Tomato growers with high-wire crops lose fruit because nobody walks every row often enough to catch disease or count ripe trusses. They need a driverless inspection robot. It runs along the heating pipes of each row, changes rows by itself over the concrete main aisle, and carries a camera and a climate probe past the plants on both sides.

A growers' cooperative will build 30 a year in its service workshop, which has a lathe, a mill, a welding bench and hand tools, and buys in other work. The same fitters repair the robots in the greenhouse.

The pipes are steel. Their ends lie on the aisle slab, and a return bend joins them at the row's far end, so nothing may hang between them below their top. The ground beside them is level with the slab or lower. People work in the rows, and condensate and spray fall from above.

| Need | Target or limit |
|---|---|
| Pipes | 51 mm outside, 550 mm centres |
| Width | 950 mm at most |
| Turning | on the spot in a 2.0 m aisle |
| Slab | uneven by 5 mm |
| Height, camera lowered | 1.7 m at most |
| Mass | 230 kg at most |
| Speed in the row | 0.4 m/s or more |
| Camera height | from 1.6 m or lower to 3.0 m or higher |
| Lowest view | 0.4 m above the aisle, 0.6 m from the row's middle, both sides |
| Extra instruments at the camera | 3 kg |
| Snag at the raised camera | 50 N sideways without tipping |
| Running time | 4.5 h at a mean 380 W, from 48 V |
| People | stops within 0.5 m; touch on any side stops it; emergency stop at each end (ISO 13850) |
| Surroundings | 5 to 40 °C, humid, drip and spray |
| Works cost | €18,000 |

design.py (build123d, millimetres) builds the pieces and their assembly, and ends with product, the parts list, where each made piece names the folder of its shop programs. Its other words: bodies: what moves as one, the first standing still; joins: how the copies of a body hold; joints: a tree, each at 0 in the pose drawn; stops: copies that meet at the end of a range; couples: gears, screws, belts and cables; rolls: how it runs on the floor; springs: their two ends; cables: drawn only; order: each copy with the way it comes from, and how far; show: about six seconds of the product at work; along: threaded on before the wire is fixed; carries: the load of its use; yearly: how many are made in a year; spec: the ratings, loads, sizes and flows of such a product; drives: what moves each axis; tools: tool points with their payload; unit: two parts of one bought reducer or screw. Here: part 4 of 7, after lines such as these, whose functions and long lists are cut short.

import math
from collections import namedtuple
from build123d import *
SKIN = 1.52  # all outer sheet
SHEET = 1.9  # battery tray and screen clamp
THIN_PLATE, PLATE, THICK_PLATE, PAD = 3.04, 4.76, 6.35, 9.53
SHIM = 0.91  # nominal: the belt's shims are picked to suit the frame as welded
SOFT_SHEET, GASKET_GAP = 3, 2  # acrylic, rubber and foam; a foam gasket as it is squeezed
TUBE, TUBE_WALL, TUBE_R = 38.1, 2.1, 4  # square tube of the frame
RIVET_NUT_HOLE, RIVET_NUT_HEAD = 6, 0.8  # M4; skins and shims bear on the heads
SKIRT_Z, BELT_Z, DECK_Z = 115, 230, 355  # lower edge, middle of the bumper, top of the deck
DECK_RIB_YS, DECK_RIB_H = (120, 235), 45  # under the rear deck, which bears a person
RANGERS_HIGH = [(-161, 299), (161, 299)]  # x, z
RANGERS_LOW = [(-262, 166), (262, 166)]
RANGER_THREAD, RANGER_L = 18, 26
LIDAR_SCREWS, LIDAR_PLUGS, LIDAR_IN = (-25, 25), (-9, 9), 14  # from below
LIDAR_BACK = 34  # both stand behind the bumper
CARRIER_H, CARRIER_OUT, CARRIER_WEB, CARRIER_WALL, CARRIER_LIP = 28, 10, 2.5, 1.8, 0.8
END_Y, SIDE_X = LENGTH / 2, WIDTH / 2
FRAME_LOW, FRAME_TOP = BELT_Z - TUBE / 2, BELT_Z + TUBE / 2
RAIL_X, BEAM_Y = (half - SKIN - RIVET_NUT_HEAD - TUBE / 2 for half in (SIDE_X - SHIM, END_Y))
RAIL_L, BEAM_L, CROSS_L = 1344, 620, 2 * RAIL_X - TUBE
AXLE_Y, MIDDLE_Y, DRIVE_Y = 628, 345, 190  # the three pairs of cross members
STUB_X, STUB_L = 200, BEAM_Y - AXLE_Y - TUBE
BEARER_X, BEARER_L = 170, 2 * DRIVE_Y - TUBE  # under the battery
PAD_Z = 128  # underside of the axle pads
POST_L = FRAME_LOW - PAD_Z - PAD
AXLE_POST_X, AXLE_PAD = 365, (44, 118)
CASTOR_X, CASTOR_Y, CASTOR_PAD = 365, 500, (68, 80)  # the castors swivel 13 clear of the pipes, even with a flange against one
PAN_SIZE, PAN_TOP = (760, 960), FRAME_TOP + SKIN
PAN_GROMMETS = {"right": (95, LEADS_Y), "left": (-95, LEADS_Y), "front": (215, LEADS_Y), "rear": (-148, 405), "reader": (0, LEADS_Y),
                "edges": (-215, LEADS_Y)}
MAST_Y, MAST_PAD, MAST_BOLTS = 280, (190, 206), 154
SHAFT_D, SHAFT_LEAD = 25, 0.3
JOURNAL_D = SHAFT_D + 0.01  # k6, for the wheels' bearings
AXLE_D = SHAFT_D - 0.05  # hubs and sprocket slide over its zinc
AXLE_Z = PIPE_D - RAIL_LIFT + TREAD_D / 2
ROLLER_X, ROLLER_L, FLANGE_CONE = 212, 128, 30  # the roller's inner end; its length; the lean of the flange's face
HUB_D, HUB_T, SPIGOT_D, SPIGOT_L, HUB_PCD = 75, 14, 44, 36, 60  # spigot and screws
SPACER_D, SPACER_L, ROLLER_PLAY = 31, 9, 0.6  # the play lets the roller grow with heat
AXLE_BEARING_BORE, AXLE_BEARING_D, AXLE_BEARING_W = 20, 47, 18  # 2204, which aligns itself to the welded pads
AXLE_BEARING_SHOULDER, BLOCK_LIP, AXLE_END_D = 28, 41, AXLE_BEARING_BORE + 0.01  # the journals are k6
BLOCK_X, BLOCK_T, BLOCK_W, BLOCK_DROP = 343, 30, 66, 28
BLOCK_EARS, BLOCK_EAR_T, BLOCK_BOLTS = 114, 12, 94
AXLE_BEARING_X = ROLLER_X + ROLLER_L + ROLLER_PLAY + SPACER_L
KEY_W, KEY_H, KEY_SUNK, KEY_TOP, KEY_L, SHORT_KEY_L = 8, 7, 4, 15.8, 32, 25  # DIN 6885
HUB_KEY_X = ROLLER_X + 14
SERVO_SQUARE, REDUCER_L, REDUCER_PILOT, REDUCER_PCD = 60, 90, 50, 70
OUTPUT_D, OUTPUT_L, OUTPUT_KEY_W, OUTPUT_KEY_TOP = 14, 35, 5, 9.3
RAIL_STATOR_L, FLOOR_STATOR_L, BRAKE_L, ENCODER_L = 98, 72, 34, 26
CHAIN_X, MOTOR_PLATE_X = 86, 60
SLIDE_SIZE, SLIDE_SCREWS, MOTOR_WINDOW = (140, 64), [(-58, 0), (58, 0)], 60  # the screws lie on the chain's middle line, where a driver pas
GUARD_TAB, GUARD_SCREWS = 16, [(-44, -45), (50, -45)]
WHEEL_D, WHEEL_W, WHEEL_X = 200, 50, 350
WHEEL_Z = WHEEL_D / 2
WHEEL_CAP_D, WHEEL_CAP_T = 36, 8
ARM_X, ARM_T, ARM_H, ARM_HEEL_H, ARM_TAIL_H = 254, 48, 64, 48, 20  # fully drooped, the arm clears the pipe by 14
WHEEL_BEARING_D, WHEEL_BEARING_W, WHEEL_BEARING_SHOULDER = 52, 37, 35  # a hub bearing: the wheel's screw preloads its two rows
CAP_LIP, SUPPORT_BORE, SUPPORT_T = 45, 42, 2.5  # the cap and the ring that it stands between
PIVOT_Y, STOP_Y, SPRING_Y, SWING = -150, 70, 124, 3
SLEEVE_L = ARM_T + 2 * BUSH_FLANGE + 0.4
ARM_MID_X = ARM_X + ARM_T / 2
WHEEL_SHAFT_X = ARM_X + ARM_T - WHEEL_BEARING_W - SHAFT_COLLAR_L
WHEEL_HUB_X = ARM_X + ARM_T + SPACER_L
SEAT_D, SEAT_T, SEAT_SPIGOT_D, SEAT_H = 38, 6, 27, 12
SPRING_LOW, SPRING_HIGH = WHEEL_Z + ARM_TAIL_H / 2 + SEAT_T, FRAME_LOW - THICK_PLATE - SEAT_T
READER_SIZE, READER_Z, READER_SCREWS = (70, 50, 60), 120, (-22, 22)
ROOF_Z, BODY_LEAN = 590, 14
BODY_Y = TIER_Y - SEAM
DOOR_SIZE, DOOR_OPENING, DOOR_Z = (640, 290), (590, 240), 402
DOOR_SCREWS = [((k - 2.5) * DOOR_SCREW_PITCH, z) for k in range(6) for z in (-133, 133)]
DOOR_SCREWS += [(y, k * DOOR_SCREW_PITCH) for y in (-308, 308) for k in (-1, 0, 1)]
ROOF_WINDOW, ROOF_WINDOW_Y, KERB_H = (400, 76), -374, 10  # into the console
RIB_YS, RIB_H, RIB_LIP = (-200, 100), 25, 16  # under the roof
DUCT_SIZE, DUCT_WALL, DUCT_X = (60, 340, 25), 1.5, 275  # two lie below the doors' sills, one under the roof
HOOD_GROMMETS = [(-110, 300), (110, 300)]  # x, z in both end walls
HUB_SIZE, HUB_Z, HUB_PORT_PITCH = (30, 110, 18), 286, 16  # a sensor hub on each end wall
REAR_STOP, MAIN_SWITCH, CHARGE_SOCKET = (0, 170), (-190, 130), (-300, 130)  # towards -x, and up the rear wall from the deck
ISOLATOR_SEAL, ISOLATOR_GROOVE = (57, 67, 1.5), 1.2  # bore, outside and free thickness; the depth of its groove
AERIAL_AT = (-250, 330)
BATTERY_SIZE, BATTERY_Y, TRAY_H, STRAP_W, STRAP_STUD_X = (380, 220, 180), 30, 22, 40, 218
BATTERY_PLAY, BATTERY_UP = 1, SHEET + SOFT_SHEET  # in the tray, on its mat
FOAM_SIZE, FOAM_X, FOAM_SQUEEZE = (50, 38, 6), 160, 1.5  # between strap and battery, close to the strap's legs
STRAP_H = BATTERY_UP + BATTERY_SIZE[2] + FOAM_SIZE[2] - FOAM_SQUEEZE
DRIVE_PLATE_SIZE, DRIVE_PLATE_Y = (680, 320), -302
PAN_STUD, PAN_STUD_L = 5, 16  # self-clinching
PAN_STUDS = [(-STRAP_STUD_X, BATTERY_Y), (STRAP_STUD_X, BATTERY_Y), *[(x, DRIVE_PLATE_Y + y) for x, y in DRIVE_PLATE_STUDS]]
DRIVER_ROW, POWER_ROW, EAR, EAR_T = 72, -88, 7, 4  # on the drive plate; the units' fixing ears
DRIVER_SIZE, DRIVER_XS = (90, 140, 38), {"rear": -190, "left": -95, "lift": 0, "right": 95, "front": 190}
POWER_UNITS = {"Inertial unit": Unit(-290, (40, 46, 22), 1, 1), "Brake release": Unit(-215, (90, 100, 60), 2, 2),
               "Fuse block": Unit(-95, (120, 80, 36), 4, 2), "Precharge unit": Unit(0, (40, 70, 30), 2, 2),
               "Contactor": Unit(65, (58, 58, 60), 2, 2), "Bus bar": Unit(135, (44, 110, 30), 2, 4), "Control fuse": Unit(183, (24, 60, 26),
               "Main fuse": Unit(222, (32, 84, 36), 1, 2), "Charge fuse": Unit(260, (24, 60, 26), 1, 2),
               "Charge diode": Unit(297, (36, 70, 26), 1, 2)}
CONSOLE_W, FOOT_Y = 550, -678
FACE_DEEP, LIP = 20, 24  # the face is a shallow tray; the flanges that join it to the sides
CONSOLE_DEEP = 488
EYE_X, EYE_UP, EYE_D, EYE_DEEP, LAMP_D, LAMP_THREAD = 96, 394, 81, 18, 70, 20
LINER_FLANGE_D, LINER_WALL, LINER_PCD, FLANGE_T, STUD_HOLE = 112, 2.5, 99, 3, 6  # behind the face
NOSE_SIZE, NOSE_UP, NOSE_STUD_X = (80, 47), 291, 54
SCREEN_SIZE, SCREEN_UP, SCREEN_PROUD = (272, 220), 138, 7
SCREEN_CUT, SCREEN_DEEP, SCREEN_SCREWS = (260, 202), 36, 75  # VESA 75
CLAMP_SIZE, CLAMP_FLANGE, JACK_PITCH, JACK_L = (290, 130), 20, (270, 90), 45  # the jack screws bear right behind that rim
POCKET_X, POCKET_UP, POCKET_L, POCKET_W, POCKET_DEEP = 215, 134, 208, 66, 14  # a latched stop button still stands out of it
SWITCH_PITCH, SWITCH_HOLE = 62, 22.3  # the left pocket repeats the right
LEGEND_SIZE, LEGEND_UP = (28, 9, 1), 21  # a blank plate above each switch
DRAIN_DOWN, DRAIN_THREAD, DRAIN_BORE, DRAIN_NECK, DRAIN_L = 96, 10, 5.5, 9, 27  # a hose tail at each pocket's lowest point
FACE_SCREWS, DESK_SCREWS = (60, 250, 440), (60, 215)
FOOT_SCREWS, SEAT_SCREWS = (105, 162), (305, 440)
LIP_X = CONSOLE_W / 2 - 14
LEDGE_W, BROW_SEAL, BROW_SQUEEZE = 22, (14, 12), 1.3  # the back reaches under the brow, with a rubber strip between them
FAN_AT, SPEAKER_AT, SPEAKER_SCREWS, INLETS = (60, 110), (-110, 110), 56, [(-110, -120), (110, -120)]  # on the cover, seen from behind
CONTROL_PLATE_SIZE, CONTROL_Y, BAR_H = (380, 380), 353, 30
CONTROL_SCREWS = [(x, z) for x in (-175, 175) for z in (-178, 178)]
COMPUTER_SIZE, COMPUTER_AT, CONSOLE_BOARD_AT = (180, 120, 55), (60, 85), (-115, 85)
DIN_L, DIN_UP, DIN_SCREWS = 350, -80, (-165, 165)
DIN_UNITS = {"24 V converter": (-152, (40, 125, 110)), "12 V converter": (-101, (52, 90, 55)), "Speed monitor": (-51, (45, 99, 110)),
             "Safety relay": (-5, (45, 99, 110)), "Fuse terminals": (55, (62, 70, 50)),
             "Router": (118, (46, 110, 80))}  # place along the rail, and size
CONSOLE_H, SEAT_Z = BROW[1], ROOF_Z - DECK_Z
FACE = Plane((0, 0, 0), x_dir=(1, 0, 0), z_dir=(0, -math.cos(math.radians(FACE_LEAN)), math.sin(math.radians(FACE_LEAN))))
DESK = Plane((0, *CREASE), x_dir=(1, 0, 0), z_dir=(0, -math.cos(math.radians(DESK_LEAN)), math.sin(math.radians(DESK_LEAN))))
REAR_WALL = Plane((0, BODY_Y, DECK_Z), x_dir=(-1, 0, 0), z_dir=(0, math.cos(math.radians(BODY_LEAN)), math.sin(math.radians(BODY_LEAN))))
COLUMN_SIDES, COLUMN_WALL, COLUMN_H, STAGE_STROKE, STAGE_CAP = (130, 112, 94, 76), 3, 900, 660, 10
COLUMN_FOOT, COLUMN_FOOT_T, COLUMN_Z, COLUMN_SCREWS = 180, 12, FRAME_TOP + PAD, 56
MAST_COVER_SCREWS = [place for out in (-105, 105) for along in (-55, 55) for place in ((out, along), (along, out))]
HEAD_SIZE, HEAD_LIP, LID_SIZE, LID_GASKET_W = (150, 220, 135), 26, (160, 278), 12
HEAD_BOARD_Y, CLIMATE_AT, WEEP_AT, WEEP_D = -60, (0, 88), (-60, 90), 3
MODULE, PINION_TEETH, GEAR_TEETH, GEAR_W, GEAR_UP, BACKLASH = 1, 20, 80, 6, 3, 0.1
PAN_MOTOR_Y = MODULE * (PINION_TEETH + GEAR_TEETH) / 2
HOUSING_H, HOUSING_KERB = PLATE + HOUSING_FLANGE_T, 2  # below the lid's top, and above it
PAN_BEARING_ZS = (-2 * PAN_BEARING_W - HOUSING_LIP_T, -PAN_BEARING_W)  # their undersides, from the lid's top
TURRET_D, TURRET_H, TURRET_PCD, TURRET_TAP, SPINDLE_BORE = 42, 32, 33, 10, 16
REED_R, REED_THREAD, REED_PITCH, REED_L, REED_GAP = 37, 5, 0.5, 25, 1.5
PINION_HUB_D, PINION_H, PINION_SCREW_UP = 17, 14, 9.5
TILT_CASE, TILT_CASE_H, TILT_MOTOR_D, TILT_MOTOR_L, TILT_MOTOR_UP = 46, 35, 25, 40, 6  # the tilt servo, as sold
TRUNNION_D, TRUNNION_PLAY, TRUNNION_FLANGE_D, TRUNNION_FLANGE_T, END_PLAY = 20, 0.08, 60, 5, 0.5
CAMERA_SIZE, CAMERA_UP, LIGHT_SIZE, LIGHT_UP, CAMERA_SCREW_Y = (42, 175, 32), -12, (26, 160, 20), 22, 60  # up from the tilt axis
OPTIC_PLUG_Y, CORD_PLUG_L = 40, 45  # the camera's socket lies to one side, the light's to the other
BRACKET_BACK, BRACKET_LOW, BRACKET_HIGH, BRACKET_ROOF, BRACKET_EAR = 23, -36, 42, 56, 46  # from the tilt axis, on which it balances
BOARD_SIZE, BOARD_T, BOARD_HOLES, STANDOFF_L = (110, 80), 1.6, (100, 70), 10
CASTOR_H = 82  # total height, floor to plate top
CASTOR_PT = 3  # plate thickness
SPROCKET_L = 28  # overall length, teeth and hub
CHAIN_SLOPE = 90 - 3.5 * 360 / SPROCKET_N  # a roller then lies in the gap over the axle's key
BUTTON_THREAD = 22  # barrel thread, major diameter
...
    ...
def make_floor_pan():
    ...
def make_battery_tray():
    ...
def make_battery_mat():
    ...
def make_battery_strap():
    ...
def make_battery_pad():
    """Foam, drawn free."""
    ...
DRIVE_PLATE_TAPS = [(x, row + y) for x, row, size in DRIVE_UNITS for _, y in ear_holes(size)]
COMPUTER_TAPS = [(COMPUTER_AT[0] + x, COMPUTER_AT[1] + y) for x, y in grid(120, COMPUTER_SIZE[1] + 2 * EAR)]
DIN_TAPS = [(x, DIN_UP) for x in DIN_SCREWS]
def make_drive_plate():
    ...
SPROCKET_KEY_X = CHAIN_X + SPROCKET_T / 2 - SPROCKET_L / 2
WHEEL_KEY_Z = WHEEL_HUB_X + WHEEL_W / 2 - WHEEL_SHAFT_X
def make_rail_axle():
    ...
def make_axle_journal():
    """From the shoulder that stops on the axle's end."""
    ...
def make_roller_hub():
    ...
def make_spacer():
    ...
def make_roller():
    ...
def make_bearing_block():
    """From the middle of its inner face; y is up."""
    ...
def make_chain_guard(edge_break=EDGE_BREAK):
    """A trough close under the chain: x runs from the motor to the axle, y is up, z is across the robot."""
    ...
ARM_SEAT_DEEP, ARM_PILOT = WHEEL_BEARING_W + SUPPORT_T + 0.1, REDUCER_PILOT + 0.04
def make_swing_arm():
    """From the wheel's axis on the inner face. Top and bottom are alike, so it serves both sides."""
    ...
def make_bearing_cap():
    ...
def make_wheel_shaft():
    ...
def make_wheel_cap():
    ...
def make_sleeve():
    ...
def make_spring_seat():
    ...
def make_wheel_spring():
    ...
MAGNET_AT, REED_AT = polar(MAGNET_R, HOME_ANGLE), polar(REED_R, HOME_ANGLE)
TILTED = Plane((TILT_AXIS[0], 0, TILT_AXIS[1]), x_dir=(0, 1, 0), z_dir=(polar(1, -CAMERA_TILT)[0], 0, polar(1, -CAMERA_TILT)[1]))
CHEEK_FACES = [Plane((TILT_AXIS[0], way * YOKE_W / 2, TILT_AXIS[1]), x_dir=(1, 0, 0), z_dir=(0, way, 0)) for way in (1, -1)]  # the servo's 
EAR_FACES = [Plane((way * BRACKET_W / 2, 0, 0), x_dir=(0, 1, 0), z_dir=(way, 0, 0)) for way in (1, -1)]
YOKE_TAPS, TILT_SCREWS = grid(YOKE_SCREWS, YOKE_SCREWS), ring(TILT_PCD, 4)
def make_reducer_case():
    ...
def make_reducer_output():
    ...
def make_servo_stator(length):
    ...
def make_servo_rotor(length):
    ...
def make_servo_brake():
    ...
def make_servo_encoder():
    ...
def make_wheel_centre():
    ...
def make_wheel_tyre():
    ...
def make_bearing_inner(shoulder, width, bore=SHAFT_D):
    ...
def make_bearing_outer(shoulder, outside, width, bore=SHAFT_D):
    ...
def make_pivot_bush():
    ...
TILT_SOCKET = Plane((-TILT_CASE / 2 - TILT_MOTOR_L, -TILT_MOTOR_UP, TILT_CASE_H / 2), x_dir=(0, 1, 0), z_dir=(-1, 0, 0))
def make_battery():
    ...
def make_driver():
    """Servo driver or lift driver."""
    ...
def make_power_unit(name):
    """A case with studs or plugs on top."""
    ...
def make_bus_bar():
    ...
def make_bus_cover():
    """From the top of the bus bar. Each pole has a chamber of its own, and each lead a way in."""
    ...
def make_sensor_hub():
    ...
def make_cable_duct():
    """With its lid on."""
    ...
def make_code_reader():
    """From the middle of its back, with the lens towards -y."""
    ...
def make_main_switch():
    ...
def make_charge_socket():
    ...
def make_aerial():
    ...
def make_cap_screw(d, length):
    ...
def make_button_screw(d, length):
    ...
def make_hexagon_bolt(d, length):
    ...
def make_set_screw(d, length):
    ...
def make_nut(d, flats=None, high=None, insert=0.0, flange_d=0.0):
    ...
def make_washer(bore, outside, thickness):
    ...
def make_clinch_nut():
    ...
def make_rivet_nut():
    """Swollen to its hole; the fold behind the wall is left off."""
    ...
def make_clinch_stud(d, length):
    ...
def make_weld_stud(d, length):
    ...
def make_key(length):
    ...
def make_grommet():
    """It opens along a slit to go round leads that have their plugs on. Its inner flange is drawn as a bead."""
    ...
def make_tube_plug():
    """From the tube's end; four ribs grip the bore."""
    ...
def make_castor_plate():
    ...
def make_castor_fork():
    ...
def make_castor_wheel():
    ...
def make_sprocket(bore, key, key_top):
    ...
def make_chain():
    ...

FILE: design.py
def make_button_nut():
    with BuildPart() as nut:
        with BuildSketch(Plane.XY.offset(-SKIN)):
            Circle(14)
            with PolarLocations(14, 12):
                Circle(1, mode=Mode.SUBTRACT)  # grips for the ring spanner
            Circle(BUTTON_THREAD / 2 + 0.05, mode=Mode.SUBTRACT)
        extrude(amount=-5)
    return nut.part


def make_button_blocks(xs):
    with BuildPart() as blocks:
        with BuildSketch(Plane.XY.offset(-14)):
            RectangleRounded(30, BUTTON_BLOCK_L, 2)  # collar that clips on the barrel
        extrude(amount=-10)
        with Locations((0, 0, -14)):
            Cylinder(BUTTON_THREAD / 2 + 0.05, 8, mode=Mode.SUBTRACT)
        with Locations(*[(x, 0, -12 - BUTTON_DEPTH / 2) for x in xs]):
            Box(9.6, BUTTON_BLOCK_L - 2, BUTTON_DEPTH - 24)
        with Locations(*[(x, s * (BUTTON_BLOCK_L / 2 - 6), -BUTTON_DEPTH) for x in xs for s in (-1, 1)]):
            Cylinder(3.3, 8, mode=Mode.SUBTRACT)  # terminal screws
        with Locations(*[(x, s * (BUTTON_BLOCK_L / 2 - 6), -BUTTON_DEPTH + 3) for x in xs for s in (-1, 1)]):
            Cylinder(2.8, 2.4)
            Box(6, 0.8, 1.2, align=TOP, mode=Mode.SUBTRACT)
    return blocks.part


def make_key_switch_head():
    with BuildPart() as head:
        with Locations((0, 0, KEY_SWITCH_RIM / 2)):
            Cylinder(KEY_SWITCH_BEZEL / 2, KEY_SWITCH_RIM)
        chamfer(head.edges().group_by(Axis.Z)[-1], 1.5)
        with Locations((0, 0, -8)):
            Cylinder(11, 16)  # M22 barrel through the panel
        with Locations((0, 11.5, -0.4 * SKIN)):
            Box(3, 2.4, 0.8 * SKIN)  # lug that sits in the hole's notch
        with Locations((0, 0, KEY_SWITCH_RIM / 2 + 1)):
            Cylinder(KEY_SWITCH_FACE / 2 + 0.15, KEY_SWITCH_RIM - 2, mode=Mode.SUBTRACT)  # pocket for the turning part
        with Locations((0, 0, -9)):
            Cylinder(8, 14, mode=Mode.SUBTRACT)
    return head.part


def make_key_switch_nut():
    with BuildPart() as nut:
        with Locations((0, 0, -SKIN - 2.5)):
            Cylinder(14.3, 5)
            Cylinder(11, 5, mode=Mode.SUBTRACT)
            with PolarLocations(14.6, 12):
                Cylinder(1.2, 5, mode=Mode.SUBTRACT)  # grips for the ring spanner
    return nut.part


def make_key_switch_lock():
    with BuildPart() as lock:
        with Locations((0, 0, KEY_SWITCH_RIM / 2 + 2)):
            Cylinder(KEY_SWITCH_FACE / 2, KEY_SWITCH_RIM)
        chamfer(lock.edges().group_by(Axis.Z)[-1], 0.6)
        with Locations((0, 0, (KEY_SWITCH_RIM + KEY_SWITCH_TALL) / 2 - 6)):
            Box(2, 8, KEY_SWITCH_TALL - KEY_SWITCH_RIM - 12)  # the key's blade
        with BuildSketch(Plane.YZ):
            with Locations((0, KEY_SWITCH_TALL - 10)):
                RectangleRounded(24, 20, 7)
            with Locations((0, KEY_SWITCH_TALL - 5)):
                Circle(2.5, mode=Mode.SUBTRACT)  # for a key ring
        extrude(amount=1, both=True)
    return lock.part.rotate(Axis.Z, KEY_SWITCH_DRAWN)


def make_key_switch_contacts():
    deep = KEY_SWITCH_DEPTH - 20
    with BuildPart() as block:
        with Locations((0, 0, -16)):
            Box(30, 34, 8)  # carrier, clamped on the barrel
        with Locations((0, 0, -14)):
            Cylinder(11, 4, mode=Mode.SUBTRACT)
        with Locations((0, 0, -20 - deep / 2)):
            with GridLocations(20, 1, KEY_SWITCH_BLOCKS, 1):
                Box(9.8, 40, deep)
        with Locations((0, 0, -KEY_SWITCH_DEPTH)):
            with GridLocations(20, 30, KEY_SWITCH_BLOCKS, 2):
                Cylinder(3.3, 8, mode=Mode.SUBTRACT)
        with Locations((0, 0, -KEY_SWITCH_DEPTH + 3)):
            with GridLocations(20, 30, KEY_SWITCH_BLOCKS, 2):
                Cylinder(2.9, 2)  # terminal screws
                with Locations((0, 0, -1)):
                    Box(5, 0.8, 1.2, mode=Mode.SUBTRACT)
        with Locations((0, 0, -KEY_SWITCH_DEPTH + 8)):
            with GridLocations(20, 40, KEY_SWITCH_BLOCKS, 2):
                Box(5, 8, 4, mode=Mode.SUBTRACT)  # wire entries
    return block.part


def make_pan_motor_gearbox():
    with BuildPart() as box:
        with Locations((0, 0, -PAN_MOTOR_GEAR / 2)):
            Cylinder(PAN_MOTOR_D / 2, PAN_MOTOR_GEAR)
        chamfer(box.edges(), 0.4)
        with BuildSketch(Plane.XY.offset(-PAN_MOTOR_DEEP - 1), Plane.XY.offset(2 - PAN_MOTOR_GEAR)):
            Circle(PAN_MOTOR_D / 2)
            Circle(PAN_MOTOR_D / 2 - 0.4, mode=Mode.SUBTRACT)
        extrude(amount=0.5, mode=Mode.SUBTRACT)  # joints of front cover, ring gear and motor flange
        with Locations((0, 0, PAN_MOTOR_BH / 2)):
            Cylinder(PAN_MOTOR_BOSS / 2, PAN_MOTOR_BH)
        with PolarLocations(PAN_MOTOR_PCD / 2, PAN_MOTOR_N, 45):
            Cylinder(PAN_MOTOR_MS / 2, 2 * PAN_MOTOR_DEEP, mode=Mode.SUBTRACT)
        Cylinder(PAN_MOTOR_SHAFT / 2 + 0.1, 2 * PAN_MOTOR_DEEP, mode=Mode.SUBTRACT)
    return box.part


def make_pan_motor_motor():
    end = -PAN_MOTOR_GEAR - PAN_MOTOR_CAN
    with BuildPart() as motor:
        with Locations((0, 0, end + PAN_MOTOR_CAN / 2)):
            Cylinder(PAN_MOTOR_MOTOR / 2, PAN_MOTOR_CAN)
        fillet(motor.edges().group_by(Axis.Z)[0], PAN_MOTOR_MOTOR * 0.03)
        with Locations((0, 0, end + PAN_MOTOR_CAN * 0.45)):
            Cylinder(PAN_MOTOR_MOTOR / 2 + 0.08, PAN_MOTOR_CAN * 0.6)  # flux ring rolled round the can
        with Locations((0, 0, end - PAN_MOTOR_ENC / 2)):
            Cylinder(PAN_MOTOR_MOTOR * 0.45, PAN_MOTOR_ENC)  # encoder under its cap
        with Locations((0, -PAN_MOTOR_MOTOR * 0.2, end - PAN_MOTOR_ENC - 2)):
            Box(15, 5, 5)  # six-way plug
        with Locations((0, -PAN_MOTOR_MOTOR * 0.2, end - PAN_MOTOR_ENC - 3)):
            Box(13, 3.6, 4, mode=Mode.SUBTRACT)
    return motor.part


def make_pan_motor_shaft():
    with BuildPart() as shaft:
        with Locations((0, 0, (PAN_MOTOR_E - PAN_MOTOR_DEEP) / 2)):
            Cylinder(PAN_MOTOR_SHAFT / 2, PAN_MOTOR_E + PAN_MOTOR_DEEP)
        chamfer(shaft.edges().group_by(Axis.Z)[-1], 0.4)
        with Locations((PAN_MOTOR_FLAT, 0, PAN_MOTOR_E - PAN_MOTOR_CUT / 2)):
            Box(PAN_MOTOR_SHAFT, PAN_MOTOR_SHAFT, PAN_MOTOR_CUT, mode=Mode.SUBTRACT)  # the flat
    return shaft.part


def make_fan_frame(fan):
    corners = grid(fan.pitch, fan.pitch)
    with BuildPart() as frame:
        with BuildSketch(Plane.XY, Plane.XY.offset(fan.deep - fan.flange)):
            RectangleRounded(fan.side, fan.side, (fan.side - fan.pitch) * 0.42)
        extrude(amount=fan.flange)
        Cylinder(fan.side / 2 - 0.2, fan.deep, align=BOTTOM)
        if 2 * fan.flange < fan.deep:
            with Locations(*corners):
                Cylinder(4, fan.deep, align=BOTTOM)  # closed corners
        holes(Plane.XY.offset(fan.deep), [(0, 0)], fan.bore, fan.deep)
        Cylinder(fan.hub / 2, fan.strut, align=BOTTOM)  # the motor's base
        with PolarLocations((fan.hub + fan.bore - 1) / 4, fan.struts, -90):
            Box((fan.bore - fan.hub + 3) / 2, 2 * fan.lead + 1.4, fan.strut, align=BOTTOM)
        holes(Plane.XY.offset(fan.deep), corners, fan.hole, fan.deep)
        with Locations((0, 1 - (fan.hub + fan.side) / 2)):
            Box(2 * fan.lead + 0.1, fan.side, fan.lead + 0.05, align=BOTTOM, mode=Mode.SUBTRACT)  # the leads' channel
    return frame.part


def make_fan_rotor(fan):
    low, high = fan.strut + 0.4, fan.deep - 0.5
    tall, tip = high - low - 0.8, fan.bore / 2 - 0.012 * fan.side - 0.1
    with BuildPart() as blade:
        for radius, lean in ((fan.hub / 2 - 0.6, 48), (tip + 2, 28)):
            half = 0.47 * tall / math.sin(math.radians(lean))
            with BuildSketch(Plane((radius, 0, (low + high) / 2), (0, *polar(1, lean)), (1, 0, 0))):
                with BuildLine():
                    ThreePointArc((-half, 0), (0, half * 0.14 + 0.5 + fan.side / 150), (half, 0))
                    ThreePointArc((half, 0), (0, half * 0.14), (-half, 0))
                make_face()
        loft()
        with Locations((0, 0, low)):
            Cylinder(tip, high - low, align=BOTTOM, mode=Mode.INTERSECT)
    with BuildPart() as rotor:
        with Locations((0, 0, low)):
            Cylinder(fan.hub / 2, high - low, align=BOTTOM)
        fillet(rotor.edges().group_by(Axis.Z)[-1], fan.hub * 0.04)
        for k in range(fan.blades):
            add(blade.part.rotate(Axis.Z, 360 / fan.blades * k))
    return rotor.part


def make_fan_leads(fan):
    """Their run from the hub to 12 mm outside the frame."""
    start, end = 0.9 - fan.hub / 2, -fan.side / 2 - 12
    with BuildPart() as leads:
        with Locations(*[Location((way * fan.lead / 2, (start + end) / 2, fan.lead / 2), (90, 0, 0)) for way in (-1, 1)]):
            Cylinder(fan.lead / 2 - 0.02, start - end)
    return leads.part


def make_circlip():
    inner = CIRCLIP_GROOVE / 2  # it sits on the groove's floor
    across = CIRCLIP_GAP / 2 + CIRCLIP_WIDE / 2  # from the middle to a plier hole
    with BuildPart() as clip:
        with BuildSketch() as flat:
            with Locations((0, 0.2 * CIRCLIP_B)):
                Circle(inner + 0.8 * CIRCLIP_B)  # off centre: the ring thins towards its lugs
            with Locations((-across, -0.6 * inner), (across, -0.6 * inner)):
                Rectangle(CIRCLIP_WIDE, inner + CIRCLIP_LUG, align=(Align.CENTER, Align.MAX))
            Circle(inner + CIRCLIP_LUG, mode=Mode.INTERSECT)
            Circle(inner, mode=Mode.SUBTRACT)
            Rectangle(CIRCLIP_GAP, inner + 2 * CIRCLIP_LUG, align=(Align.CENTER, Align.MAX), mode=Mode.SUBTRACT)
            fillet(flat.vertices(), 0.15 * CIRCLIP_B)
            down = math.sqrt((inner + CIRCLIP_LUG - CIRCLIP_HOLE) ** 2 - across**2)
            with Locations((-across, -down), (across, -down)):
                Circle(CIRCLIP_HOLE / 2, mode=Mode.SUBTRACT)  # for the pliers
        extrude(amount=CIRCLIP_T)
    return clip.part


# ---- Places. Where there is a pair, the front or the right one comes first.
DOWN, HALF_TURN = Rot(180, 0, 0), Rot(0, 0, 180)
RIGHT, FORWARD = Location(Plane.YZ), Location(Plane.XZ)
LEFT, FLIPPED = HALF_TURN * RIGHT, Rot(0, 180, 0) * RIGHT
TURNS, RAIL_TURNS = [Pos(), HALF_TURN], [HALF_TURN, Pos()]  # the front rail drive is the rear one, turned round
KEY_SEAT = Location(Plane((JOURNAL_D / 2 - KEY_SUNK, 0, 0), x_dir=(0, 0, 1), z_dir=(1, 0, 0)))


def spread(places, points, z=0.0, turn=Pos()):
    """Every point of a pattern, on each of the places."""
    return [place * Pos(x, y, z) * turn for place in places for x, y in points]


def lifted(places, z, turn=Pos()):
    return spread(places, [(0, 0)], z, turn)


def corners(x, y):
    return [(x, -y), (-x, -y), (x, y), (-x, y)]


CROSS_YS = (-AXLE_Y, -MIDDLE_Y, -DRIVE_Y, DRIVE_Y, MIDDLE_Y, AXLE_Y)
RAIL_AT, BEAM_AT = [turn * Pos(RAIL_X, 0, BELT_Z) * FORWARD
                    for turn in TURNS], [turn * Rot(0, 0, -90) * Pos(BEAM_Y, 0, BELT_Z) * FORWARD for turn in TURNS]
PLUG_AT = [place * end * Pos(0, 0, length / 2)
           for places, length in ((RAIL_AT, RAIL_L), (BEAM_AT, BEAM_L)) for place in places for end in (Pos(), DOWN)]
AXLE_PADS = [Pos(0, y, PAD_Z) * turn * Pos(AXLE_POST_X, 0) for y in (-AXLE_Y, AXLE_Y) for turn in TURNS]
CASTOR_PADS = [Pos(0, y, CASTOR_H) * turn * Pos(CASTOR_X, 0) for y in (-CASTOR_Y, CASTOR_Y) for turn in TURNS]
CASTORS = spread([Pos()], corners(CASTOR_X, CASTOR_Y), CASTOR_H, Rot(0, 0, -90))
CASTOR_SCREW_AT = spread(CASTOR_PADS, CASTOR_PAD_TAPS, -CASTOR_PT, DOWN)
READER_PLATE = Pos(0, -DRIVE_Y - TUBE / 2, READER_Z + READER_SIZE[2] / 2) * FORWARD
READER_SCREW_AT = spread([READER_PLATE], [(x, 0) for x in READER_SCREWS], 0, DOWN)

AXLES = [turn * Pos(0, AXLE_Y, AXLE_Z) for turn in RAIL_TURNS]
AXLE_ENDS = [axle * side for axle in AXLES for side in (RIGHT, FLIPPED)]
BLOCKS = [axle * side * Pos(0, 0, BLOCK_X) for axle in AXLES for side in (RIGHT, LEFT)]
ROLLERS, AXLE_BEARINGS = lifted(AXLE_ENDS, ROLLER_X), lifted(AXLE_ENDS, AXLE_BEARING_X)
ROLLER_SCREW_AT = spread(ROLLERS, ring(HUB_PCD, 4), -HUB_T, DOWN)
HUB_KEY_AT = lifted(AXLE_ENDS, HUB_KEY_X, KEY_SEAT)
HUB_SCREW_AT = spread(ROLLERS, [(0, AXLE_D / 2 + 10)], -HUB_T / 2, Rot(-90, 0, 0))
BLOCK_SCREW_AT = spread(AXLE_PADS, AXLE_PAD_TAPS, -BLOCK_EAR_T, DOWN)

MOTOR_PLATES = [turn * Pos(0, MOTOR_Y, MOTOR_Z) * RIGHT for turn in RAIL_TURNS]
CHAINS = lifted(MOTOR_PLATES, 0, Rot(0, 0, -CHAIN_SLOPE))
RAIL_MOTORS, QUARTER_TURN = lifted(CHAINS, MOTOR_PLATE_X - THICK_PLATE), Rot(0, 0, 90)
SPROCKET_KEY_AT = lifted([axle * RIGHT for axle in AXLES], SPROCKET_KEY_X, KEY_SEAT)
SPROCKETS = lifted([axle * RIGHT for axle in AXLES] + lifted(CHAINS, 0, QUARTER_TURN), CHAIN_X, DOWN)
SPROCKET_SCREW_AT = [place * Pos(0, d / 2 + 10, SPROCKET_L / 2) * Rot(-90, 0, 0) for place, d in zip(SPROCKETS, 2 * [AXLE_D] + 2 * [OUTPUT_D])]
KEY_SCREW_AT = [place * Pos(top - 0.3 + 6, 0, SPROCKET_L / 2) * Rot(0, 90, 0) for place, top in zip(SPROCKETS, 2 * [KEY_TOP] + 2 * [OUTPUT_KEY_TOP])]
MOTOR_SCREW_AT = spread(RAIL_MOTORS, ring(REDUCER_PCD, 4), THICK_PLATE)
SLIDE_WASHER_AT = spread(CHAINS, SLIDE_SCREWS, MOTOR_PLATE_X + PLATE)
GUARD_SCREW_AT = spread(CHAINS, GUARD_SCREWS, MOTOR_PLATE_X + PLATE + SKIN)

ARMS = [Pos(ARM_X, 0, WHEEL_Z) * RIGHT, Pos(-ARM_X, 0, WHEEL_Z) * FLIPPED]
FLOOR_MOTORS = [ARMS[0], ARMS[1] * HALF_TURN]
CHEEKS = [Pos(way * ARM_MID_X + x, 0, WHEEL_Z) * RIGHT for way in (1, -1) for x in (-SLEEVE_L / 2 - PLATE, SLEEVE_L / 2)]
SLEEVES = spread(ARMS, [(PIVOT_Y, 0), (STOP_Y, 0)], (ARM_T - SLEEVE_L) / 2)
BUSHES = [arm * place for arm in ARMS for place in (Pos(PIVOT_Y, 0, 0) * DOWN, Pos(PIVOT_Y, 0, ARM_T))]
WHEEL_BEARINGS = lifted(ARMS, ARM_T - WHEEL_BEARING_W)
WHEEL_SHAFTS, WHEELS = lifted(ARMS, WHEEL_SHAFT_X - ARM_X), lifted(ARMS, WHEEL_HUB_X - ARM_X)
ARM_SCREW_AT = spread(ARMS, ring(REDUCER_PCD, 4), ARM_T + THIN_PLATE)
PIVOT_BOLT_AT, PIVOT_NUT_AT = lifted(SLEEVES, SLEEVE_L + PLATE), lifted(SLEEVES, -PLATE, DOWN)
SPRING_AXES = [Pos(way * ARM_MID_X, SPRING_Y, 0) for way in (1, -1)]
SEATS = lifted(SPRING_AXES, SPRING_LOW - SEAT_T) + lifted(SPRING_AXES, SPRING_HIGH + SEAT_T, DOWN)

BATTERY_BAY, DRIVE_PLATE = Pos(0, BATTERY_Y, PAN_TOP), Pos(0, DRIVE_PLATE_Y, PAN_TOP)
PAN_STUD_AT = spread([Pos()], PAN_STUDS, FRAME_TOP)
STUD_NUT_AT = lifted(PAN_STUD_AT[:2], SKIN + THIN_PLATE) + lifted(PAN_STUD_AT[2:], SKIN + PLATE)
DRIVER_AT = {name: DRIVE_PLATE * Pos(x, DRIVER_ROW, PLATE) for name, x in DRIVER_XS.items()}
POWER_AT = {name: DRIVE_PLATE * Pos(unit.x, POWER_ROW, PLATE) for name, unit in POWER_UNITS.items()}
UNIT_SCREW_AT = spread([DRIVE_PLATE], DRIVE_PLATE_TAPS, PLATE + EAR_T)
COLUMN = Pos(0, MAST_Y, COLUMN_Z)
COLUMN_SCREW_AT = spread([COLUMN], MAST_PAD_TAPS, COLUMN_FOOT_T)

ENDS = [turn * Pos(0, -END_Y, 0) for turn in TURNS]
DECKS = lifted(ENDS, DECK_Z)
RANGER_AT = spread(lifted(ENDS, 0, FORWARD), RANGERS_HIGH + RANGERS_LOW)
LIDARS = spread(DECKS, [(0, LIDAR_BACK)])
LIDAR_SCREW_AT = spread(LIDARS, [(x, LIDAR_IN) for x in LIDAR_SCREWS], -SKIN, DOWN)
FLANKS = [turn * Pos(SIDE_X, 0, 0) for turn in TURNS]
END_BELT = spread(lifted(ENDS, BELT_Z, FORWARD), [(x, row) for row, x in BEAM_NUTS])
SIDE_BELT = spread(lifted(FLANKS, BELT_Z, RIGHT), [(y, row) for row, y in RAIL_NUTS])
EDGE_SCREW_AT = lifted(END_BELT + SIDE_BELT, CARRIER_WEB)
RIVET_NUT_AT = lifted(END_BELT + lifted(SIDE_BELT, -SHIM), -SKIN - RIVET_NUT_HEAD)
DOORWAYS = lifted(FLANKS, DOOR_Z, RIGHT)
DOORS = lifted(DOORWAYS, GASKET_GAP)
DOOR_SCREW_AT, DOOR_NUT_AT = spread(DOORS, DOOR_SCREWS, SKIN), spread(DOORWAYS, DOOR_SCREWS, -SKIN, DOWN)
END_WALLS = [turn * Pos(0, -BODY_Y, 0) * FORWARD for turn in TURNS]
GROMMET_AT = spread([Pos()], PAN_GROMMETS.values(), PAN_TOP) + spread(END_WALLS, HOOD_GROMMETS)
HUBS = spread(END_WALLS, [(0, HUB_Z)], 0, QUARTER_TURN)
AERIAL, ROOF_OPENING = Pos(*AERIAL_AT, ROOF_Z), Pos(0, MAST_Y, ROOF_Z)
MAST_COVER_AT = ROOF_OPENING * Pos(0, 0, GASKET_GAP)
DUCTS = [Pos(way * DUCT_X, BATTERY_Y, PAN_TOP) for way in (1, -1)] + [Pos(0, sum(RIB_YS) / 2, ROOF_Z - SKIN - RIB_H - DUCT_SIZE[2])]
ISOLATOR, CHARGE_INLET = spread([REAR_WALL.location], [MAIN_SWITCH, CHARGE_SOCKET])
WALL_FIXINGS = spread(END_WALLS, HUB_SCREWS) + spread([ISOLATOR], ISOLATOR_HOLES)

CONSOLE = Pos(0, FOOT_Y, DECK_Z)
ON_FACE, ON_DESK, ON_BACK = CONSOLE * FACE.location, CONSOLE * DESK.location, CONSOLE * BACK.location
COVER = ON_BACK * Pos(0, 0, GASKET_GAP)
SEAM_AT = [place * Pos(x, up, -FACE_DEEP) for x in (LIP_X, -LIP_X) for place, ups in ((ON_FACE, FACE_SCREWS), (ON_DESK, DESK_SCREWS)) for up in ups]

FOOT_AT = spread([CONSOLE], [(x, y) for x in (LIP_X, -LIP_X) for y in FOOT_SCREWS])
SEAT_AT = spread([CONSOLE], [(x, y) for x in (LIP_X, -LIP_X) for y in SEAT_SCREWS], SEAT_Z)
LINERS = spread([ON_FACE], [(EYE_X, EYE_UP), (-EYE_X, EYE_UP)], -SKIN)
LAMPS, NOSE = lifted(LINERS, SKIN - EYE_DEEP), ON_FACE * Pos(0, NOSE_UP, -SKIN)
FACE_STUDS = spread(LINERS, ring(LINER_PCD, 3, 90), 0, DOWN) + spread([NOSE], [(-NOSE_STUD_X, 0), (NOSE_STUD_X, 0)], 0, DOWN)
SCREEN = ON_DESK * Pos(0, SCREEN_UP)
SCREEN_SCREW_AT = spread([SCREEN], grid(SCREEN_SCREWS, SCREEN_SCREWS), -SCREEN_DEEP - SHEET, DOWN)
JACKS = spread([SCREEN], grid(*JACK_PITCH), -SCREEN_DEEP)
JACK_SCREW_AT, JACK_LOCK_AT = lifted(JACKS, SCREEN_DEEP - SKIN - JACK_L, DOWN), lifted(JACKS, -SHEET, DOWN)
POCKETS = spread([ON_DESK], [(POCKET_X, POCKET_UP), (-POCKET_X, POCKET_UP)], -POCKET_DEEP)
STOPS = [POCKETS[0] * Pos(0, -SWITCH_PITCH), REAR_WALL.location * Pos(*REAR_STOP)]
BUTTONS, ENABLING_SWITCH = [POCKETS[0], POCKETS[1] * Pos(0, -SWITCH_PITCH)], POCKETS[1]  # reset, start
LEGENDS = spread(POCKETS, [(0, k * SWITCH_PITCH + LEGEND_UP) for k in (-1, 0, 1)])
DRAINS, HOSES = spread(POCKETS, [(0, -DRAIN_DOWN)]), spread([CONSOLE], [(POCKET_X, 0), (-POCKET_X, 0)])
KEY_SWITCHES = spread(POCKETS, [(0, SWITCH_PITCH)])  # power, brake release
CONTROL = ON_BACK * Pos(0, 0, CONTROL_Y - CONSOLE_DEEP)
DIN_RAIL = CONTROL * Pos(0, DIN_UP, PLATE)
DIN_AT = {name: DIN_RAIL * Pos(x, 0) for name, (x, size) in DIN_UNITS.items()}
CONTROL_UNIT_SCREW_AT = spread([CONTROL], COMPUTER_TAPS, PLATE + 3) + spread([CONTROL], DIN_TAPS, PLATE + 1)
CONSOLE_FAN, SPEAKER = COVER * Pos(*FAN_AT) * DOWN, COVER * Pos(*SPEAKER_AT) * DOWN
LOUVRES = spread([COVER], [FAN_AT, *INLETS], SKIN)
LOUVRE_SCREW_AT = spread(LOUVRES, grid(LARGE_FAN.pitch, LARGE_FAN.pitch), FLANGE_T)
SPEAKER_SCREW_AT = spread([SPEAKER], grid(SPEAKER_SCREWS, SPEAKER_SCREWS))
BEHIND_LOUVRES = lifted(LOUVRE_SCREW_AT, -FLANGE_T - SKIN, DOWN)
COVER_UNIT_NUT_AT = lifted(BEHIND_LOUVRES[:4], LARGE_FAN.deep) + BEHIND_LOUVRES[4:] + lifted(SPEAKER_SCREW_AT, 3)

HEAD = COLUMN * Pos(0, 0, COLUMN_H)
HEAD_RIM = HEAD * Pos(0, 0, HEAD_SIZE[2])
LID = HEAD_RIM * Pos(0, 0, GASKET_GAP + PLATE)
BOARD_SEATS = [CONTROL * Pos(*CONSOLE_BOARD_AT), HEAD * Pos(0, HEAD_BOARD_Y) * HALF_TURN]
BOARDS, STANDOFFS = lifted(BOARD_SEATS, STANDOFF_L), spread(BOARD_SEATS, grid(*BOARD_HOLES))
CLIMATE, SLIP_RING = HEAD * Pos(*CLIMATE_AT), LID * Pos(0, 0, -HOUSING_H - THIN_PLATE)
PAN_MOTOR = LID * Pos(0, PAN_MOTOR_Y, -PLATE)
PINION = LID * Pos(0, PAN_MOTOR_Y, GEAR_UP) * Rot(0, 0, 180 / PINION_TEETH)
PINION_SCREW = PINION * Pos(PAN_MOTOR_FLAT - PAN_MOTOR_SHAFT / 2 + 5, 0, PINION_SCREW_UP) * Rot(0, 90, 0)
PAN_BEARINGS = [LID * Pos(0, 0, z) for z in PAN_BEARING_ZS]
REED_SWITCH = LID * Pos(*REED_AT, GEAR_UP - REED_GAP)
YOKE = LID * Pos(0, 0, TURRET_H)
BRACKET = YOKE * TILTED.location
TILT_SERVO, TRUNNION = (YOKE * face.location for face in CHEEK_FACES)
DRIVEN_EAR, IDLE_EAR = (BRACKET * face.location for face in EAR_FACES)
TILT_SCREW_AT = spread([DRIVEN_EAR], TILT_SCREWS, -THIN_PLATE, DOWN)
SERVO_SCREW_AT, TRUNNION_SCREW_AT = spread([TILT_SERVO], YOKE_TAPS, TILT_CASE_H), spread([TRUNNION], YOKE_TAPS, TRUNNION_FLANGE_T)
CAMERA, LIGHT = (BRACKET * Pos(0, up, -BRACKET_BACK) for up in (CAMERA_UP, LIGHT_UP))
CORD_PLUGS = [*[optic * Pos(x, 0, -1) * DOWN for optic, x in ((CAMERA, -OPTIC_PLUG_Y), (LIGHT, OPTIC_PLUG_Y))],
              TILT_SERVO * TILT_SOCKET.location * Pos(0, 0, 1)]
CAMERA_SCREW_AT = spread([CAMERA, LIGHT], [(-CAMERA_SCREW_Y, 0), (CAMERA_SCREW_Y, 0)], -THIN_PLATE, DOWN)

if __name__ == "__main__":
    m4x8, m4x10, m5x10, clinch_nut = make_button_screw(4, 8), make_button_screw(4, 10), make_button_screw(5, 10), make_clinch_nut()
    m8x20, key, spacer, rivet_nut = make_cap_screw(8, 20), make_key(KEY_L), make_spacer(), make_rivet_nut()
    reducer_case, reducer_output, brake, encoder = make_reducer_case(), make_reducer_output(), make_servo_brake(), make_servo_encoder()
    axle_bearing_outer = make_bearing_outer(AXLE_BEARING_SHOULDER, AXLE_BEARING_D, AXLE_BEARING_W, AXLE_BEARING_BORE)
    assembly = Compound(children=[
        *[place * make_side_rail() for place in RAIL_AT],  # Side rail
        *[Pos(0, y, BELT_Z) * RIGHT * make_cross_member() for y in CROSS_YS],  # Cross member
        *[place * make_end_beam() for place in BEAM_AT],  # End beam
        *[place * make_stub() for place in spread([Pos()], corners(STUB_X, (AXLE_Y + BEAM_Y) / 2), BELT_Z, FORWARD)],  # Stub
        *[Pos(way * BEARER_X, 0, BELT_Z) * FORWARD * make_bearer() for way in (1, -1)],  # Bearer
        *[place * make_post() for place in lifted(AXLE_PADS, PAD + POST_L / 2)],  # Post
        *[place * make_castor_post() for place in spread(CASTOR_PADS, [(RAIL_X - CASTOR_X, 0)], PAD + CASTOR_POST_L / 2)],  # Castor post
        *[place * make_axle_pad() for place in AXLE_PADS],  # Axle pad
        *[place * make_castor_pad() for place in CASTOR_PADS],  # Castor pad
        Pos(0, MAST_Y, FRAME_TOP) * make_mast_pad(),  # Mast pad-1
        *[place * make_drive_cheek() for place in CHEEKS],  # Drive cheek
        *[place * make_spring_plate() for place in lifted(SPRING_AXES, FRAME_LOW)],  # Spring plate
        *[place * make_motor_plate() for place in lifted(MOTOR_PLATES, MOTOR_PLATE_X)],  # Motor plate
        READER_PLATE * make_reader_plate(),  # Reader plate-1
        Pos(0, 0, FRAME_TOP) * make_floor_pan(),  # Floor pan-1
        BATTERY_BAY * make_battery_tray(),  # Battery tray-1
        *[place * make_clinch_stud(PAN_STUD, PAN_STUD_L) for place in PAN_STUD_AT],  # Pan stud
        *[place * make_tube_plug() for place in PLUG_AT],  # Tube plug
        *[place * rivet_nut for place in RIVET_NUT_AT],  # Rivet nut

        *[place * RIGHT * make_rail_axle() for place in AXLES],  # Rail axle
        *[place * make_axle_journal() for place in AXLE_BEARINGS],  # Axle journal
        *[place * key for place in HUB_KEY_AT],  # Hub key
        *[place * make_roller_hub() for place in ROLLERS],  # Roller hub
        *[place * make_roller() for place in ROLLERS],  # Roller
        *[place * make_cap_screw(6, 30) for place in ROLLER_SCREW_AT],  # Roller screw
        *[place * make_set_screw(6, 10) for place in HUB_SCREW_AT],  # Hub screw
        *[place * spacer for place in lifted(AXLE_BEARINGS, -SPACER_L) + lifted(ARMS, ARM_T)],  # Spacer
        *[place * make_bearing_inner(AXLE_BEARING_SHOULDER, AXLE_BEARING_W, AXLE_BEARING_BORE) for place in AXLE_BEARINGS],  # Axle bearing inner ring
        *[place * axle_bearing_outer for place in AXLE_BEARINGS],  # Axle bearing outer ring
        *[place * make_bearing_block() for place in BLOCKS],  # Bearing block
        *[place * m8x20 for place in BLOCK_SCREW_AT],  # Block screw

        *[place * reducer_case for place in RAIL_MOTORS],  # Rail reducer
        *[place * QUARTER_TURN * reducer_output for place in RAIL_MOTORS],  # Rail reducer output
        *[place * make_servo_stator(RAIL_STATOR_L) for place in RAIL_MOTORS],  # Rail motor stator
        *[place * make_servo_rotor(RAIL_STATOR_L) for place in RAIL_MOTORS],  # Rail motor rotor
        *[place * brake for place in lifted(RAIL_MOTORS, -REDUCER_L - RAIL_STATOR_L)],  # Rail motor brake
        *[place * encoder for place in lifted(RAIL_MOTORS, -REDUCER_L - RAIL_STATOR_L - BRAKE_L)],  # Rail motor encoder
        *[place * make_motor_slide() for place in RAIL_MOTORS],  # Motor slide
        *[place * make_cap_screw(5, 16) for place in MOTOR_SCREW_AT],  # Motor screw
        *[place * make_washer(8.4, 16, 1.6) for place in SLIDE_WASHER_AT],  # Slide washer
        *[place * make_cap_screw(8, 16) for place in lifted(SLIDE_WASHER_AT, 1.6)],  # Slide screw
        *[place * make_key(SHORT_KEY_L) for place in SPROCKET_KEY_AT],  # Sprocket key
        *[place * make_sprocket(SHAFT_D + 0.02, KEY_W, KEY_TOP) for place in SPROCKETS[:2]],  # Axle sprocket
        *[place * make_sprocket(OUTPUT_D + 0.02, OUTPUT_KEY_W, OUTPUT_KEY_TOP) for place in SPROCKETS[2:]],  # Motor sprocket
        *[place * make_set_screw(6, 10) for place in SPROCKET_SCREW_AT],  # Sprocket screw
        *[place * make_set_screw(6, 6) for place in KEY_SCREW_AT],  # Key screw
        *[place * make_chain() for place in lifted(CHAINS, CHAIN_X)],  # Chain
        *[place * make_chain_guard() for place in CHAINS],  # Chain guard
        *[place * make_button_screw(4, 6) for place in GUARD_SCREW_AT],  # Guard screw

        *[place * make_swing_arm() for place in ARMS],  # Swing arm
        *[place * make_pivot_bush() for place in BUSHES],  # Pivot bush
        *[place * make_sleeve() for place in SLEEVES],  # Sleeve
        *[place * make_hexagon_bolt(10, 80) for place in PIVOT_BOLT_AT],  # Pivot bolt
        *[place * make_nut(10, insert=3) for place in PIVOT_NUT_AT],  # Pivot nut
        *[place * make_wheel_shaft() for place in WHEEL_SHAFTS],  # Wheel shaft
        *[place * make_washer(SUPPORT_BORE, WHEEL_BEARING_D - 0.2, SUPPORT_T) for place in lifted(ARMS, ARM_T - ARM_SEAT_DEEP)],  # Support ring
        *[place * make_bearing_inner(WHEEL_BEARING_SHOULDER, WHEEL_BEARING_W) for place in WHEEL_BEARINGS],  # Wheel bearing inner ring
        *[place * make_bearing_outer(WHEEL_BEARING_SHOULDER, WHEEL_BEARING_D, WHEEL_BEARING_W) for place in WHEEL_BEARINGS],  # Wheel bearing outer ring
        *[place * make_bearing_cap() for place in lifted(ARMS, ARM_T)],  # Bearing cap
        *[place * make_cap_screw(5, 60) for place in ARM_SCREW_AT],  # Arm screw
        *[place * reducer_case for place in FLOOR_MOTORS],  # Floor reducer
        *[place * reducer_output for place in ARMS],  # Floor reducer output
        *[place * make_servo_stator(FLOOR_STATOR_L) for place in FLOOR_MOTORS],  # Floor motor stator
        *[place * make_servo_rotor(FLOOR_STATOR_L) for place in FLOOR_MOTORS],  # Floor motor rotor
        *[place * brake for place in lifted(FLOOR_MOTORS, -REDUCER_L - FLOOR_STATOR_L)],  # Floor motor brake
        *[place * encoder for place in lifted(FLOOR_MOTORS, -REDUCER_L - FLOOR_STATOR_L - BRAKE_L)],  # Floor motor encoder
        *[place * key for place in lifted(WHEEL_SHAFTS, WHEEL_KEY_Z, KEY_SEAT)],  # Wheel key
        *[place * make_wheel_centre() for place in WHEELS],  # Wheel centre
        *[place * make_wheel_tyre() for place in WHEELS],  # Tyre
        *[place * make_wheel_cap() for place in lifted(WHEELS, WHEEL_W)],  # Wheel cap
        *[place * make_cap_screw(10, 30) for place in lifted(WHEELS, WHEEL_W + WHEEL_CAP_T)],  # Wheel screw
        *[place * make_spring_seat() for place in SEATS],  # Spring seat
        *[place * make_cap_screw(6, 20) for place in lifted(SEATS, SEAT_H)],  # Spring seat screw
        *[place * make_wheel_spring() for place in lifted(SPRING_AXES, SPRING_LOW)],  # Wheel spring
        *[place * make_castor_plate() for place in CASTORS],  # Castor plate
        *[place * make_castor_fork() for place in CASTORS],  # Castor fork
        *[place * make_castor_wheel() for place in CASTORS],  # Castor wheel
        *[place * make_cap_screw(6, 12) for place in CASTOR_SCREW_AT],  # Castor screw
        READER_PLATE * Pos(0, 0, THIN_PLATE) * make_code_reader(),  # Code reader-1
        *[place * m4x8 for place in READER_SCREW_AT],  # Reader screw

        BATTERY_BAY * Pos(0, 0, SHEET) * make_battery_mat(),  # Battery mat-1
        BATTERY_BAY * Pos(0, 0, BATTERY_UP) * make_battery(),  # Battery-1
        BATTERY_BAY * make_battery_strap(),  # Battery strap-1
        *[BATTERY_BAY * Pos(way * FOAM_X, 0, STRAP_H) * make_battery_pad() for way in (1, -1)],  # Battery pad
        DRIVE_PLATE * make_drive_plate(),  # Drive plate-1
        *[place * make_nut(PAN_STUD, insert=1.5) for place in STUD_NUT_AT],  # Stud nut
        *[place * make_driver() for name, place in DRIVER_AT.items() if name != "lift"],  # Servo driver
        DRIVER_AT["lift"] * make_driver(),  # Lift driver-1
        POWER_AT["Inertial unit"] * make_power_unit("Inertial unit"),  # Inertial unit-1
        POWER_AT["Brake release"] * make_power_unit("Brake release"),  # Brake release-1
        POWER_AT["Fuse block"] * make_power_unit("Fuse block"),  # Fuse block-1
        POWER_AT["Precharge unit"] * make_power_unit("Precharge unit"),  # Precharge unit-1
        POWER_AT["Contactor"] * make_power_unit("Contactor"),  # Contactor-1
        POWER_AT["Bus bar"] * make_bus_bar(),  # Bus bar-1
        POWER_AT["Bus bar"] * Pos(0, 0, POWER_UNITS["Bus bar"].size[2]) * make_bus_cover(),  # Bus bar cover-1
        POWER_AT["Control fuse"] * make_power_unit("Control fuse"),  # Control fuse-1
        POWER_AT["Main fuse"] * make_power_unit("Main fuse"),  # Main fuse-1
        POWER_AT["Charge fuse"] * make_power_unit("Charge fuse"),  # Charge fuse-1
        POWER_AT["Charge diode"] * make_power_unit("Charge diode"),  # Charge diode-1
        *[place * m4x8 for place in UNIT_SCREW_AT],  # Drive unit screw
        *[place * make_grommet() for place in GROMMET_AT],  # Grommet
        *[place * make_cable_duct() for place in DUCTS],  # Cable duct

        Pos() * make_hood(),  # Hood-1
        *[place * make_body_side() for place in FLANKS],  # Body side
        *[place * make_service_door() for place in DOORS],  # Service door
        *[place * make_door_gasket() for place in lifted(DOORS, -SOFT_SHEET)],  # Door gasket
        *[place * clinch_nut for place in DOOR_NUT_AT],  # Door nut
        *[place * m5x10 for place in DOOR_SCREW_AT],  # Door screw
        *[Pos(0, y, ROOF_Z - SKIN) * make_roof_rib() for y in RIB_YS],  # Roof rib
        Pos(0, ROOF_WINDOW_Y, ROOF_Z) * make_window_kerb(),  # Window kerb-1
        MAST_COVER_AT * Pos(0, 0, -SOFT_SHEET) * make_mast_collar(),  # Mast collar-1
        MAST_COVER_AT * make_mast_cover(),  # Mast cover-1
        *[place * clinch_nut for place in spread([ROOF_OPENING], MAST_COVER_SCREWS, -SKIN, DOWN)],  # Mast cover nut
        *[place * m5x10 for place in spread([MAST_COVER_AT], MAST_COVER_SCREWS, SKIN)],  # Mast cover screw
        AERIAL * make_aerial(),  # Aerial-1
        AERIAL * Pos(0, 0, -SKIN) * DOWN * make_nut(16, 22, 5),  # Aerial nut-1
        ISOLATOR * make_main_switch(),  # Main switch-1
        ISOLATOR * Pos(0, 0, ISOLATOR_GROOVE) * DOWN * make_washer(*ISOLATOR_SEAL),  # Main switch seal-1
        *[place * make_sensor_hub() for place in HUBS],  # Sensor hub
        *[place * clinch_nut for place in lifted(WALL_FIXINGS, -SKIN, DOWN)],  # Wall nut
        *[place * m5x10 for place in lifted(WALL_FIXINGS, EAR_T)],  # Wall screw
        CHARGE_INLET * make_charge_socket(),  # Charge socket-1
        CHARGE_INLET * Pos(0, 0, -SKIN) * DOWN * make_nut(22, 27, 5),  # Panel nut-1

        *[place * make_lower_skirt() for place in ENDS],  # Lower skirt
        *[place * make_upper_tier() for place in ENDS],  # Upper tier
        DECKS[0] * make_front_deck(),  # Front deck-1

        DECKS[1] * make_rear_deck(),  # Rear deck-1
        *[DECKS[1] * Pos(0, y, -SKIN) * make_deck_rib() for y in DECK_RIB_YS],  # Deck rib
        *[place * make_belt_shim() for place in spread(FLANKS, [(-SKIN, 0)], BELT_Z)],  # Belt shim
        *[place * make_wheel_guard() for place in FLANKS],  # Wheel guard
        *[place * make_edge_carrier() for place in lifted(ENDS, BELT_Z)],  # Edge carrier
        *[place * make_safety_edge() for place in lifted(ENDS, BELT_Z)],  # Safety edge
        *[place * make_button_screw(4, 16) for place in EDGE_SCREW_AT],  # Edge screw
        *[place * make_ranger() for place in RANGER_AT],  # Range sensor
        *[place * make_nut(RANGER_THREAD, 24, 4) for place in lifted(RANGER_AT, -SKIN, DOWN)],  # Range sensor nut
        *[place * make_lidar_case() for place in LIDARS],  # Lidar
        *[place * make_lidar_window() for place in LIDARS],  # Lidar window
        *[place * side.location * make_lidar_cap() for place in LIDARS for side in LIDAR_SIDES],  # Lidar cap
        *[place * m4x8 for place in LIDAR_SCREW_AT],  # Lidar screw

        CONSOLE * make_face_panel(),  # Face panel-1
        CONSOLE * Pos(CONSOLE_W / 2, 0, 0) * make_right_face_edge(),  # Right face edge-1
        CONSOLE * Pos(-CONSOLE_W / 2, 0, 0) * make_left_face_edge(),  # Left face edge-1
        *[place * make_pocket_wall() for place in POCKETS],  # Pocket wall
        *[place * make_pocket_floor() for place in POCKETS],  # Pocket floor
        CONSOLE * Pos(CONSOLE_W / 2, 0, 0) * make_right_console_side(),  # Right console side-1
        CONSOLE * Pos(-CONSOLE_W / 2, 0, 0) * make_left_console_side(),  # Left console side-1
        CONSOLE * make_console_back(),  # Console back-1
        CONSOLE * Pos(0, LEDGE_Y - LEDGE_W / 2, LEDGE_Z) * make_brow_seal(),  # Brow seal-1
        *[CONTROL * Pos(0, up) * make_console_bar() for x, up in CONTROL_SCREWS if x > 0],  # Console bar
        *[place * clinch_nut for place in lifted(SEAM_AT, SKIN)],  # Seam nut
        *[place * m5x10 for place in lifted(SEAM_AT, -SKIN, DOWN)],  # Seam screw
        *[place * clinch_nut for place in lifted(FOOT_AT, SKIN)],  # Foot nut
        *[place * m5x10 for place in lifted(FOOT_AT, -SKIN, DOWN)],  # Foot screw
        *[place * clinch_nut for place in lifted(SEAT_AT, SKIN)],  # Roof nut
        *[place * m5x10 for place in lifted(SEAT_AT, -SKIN, DOWN)],  # Roof screw
        *[place * make_weld_stud(4, 12) for place in FACE_STUDS],  # Face stud
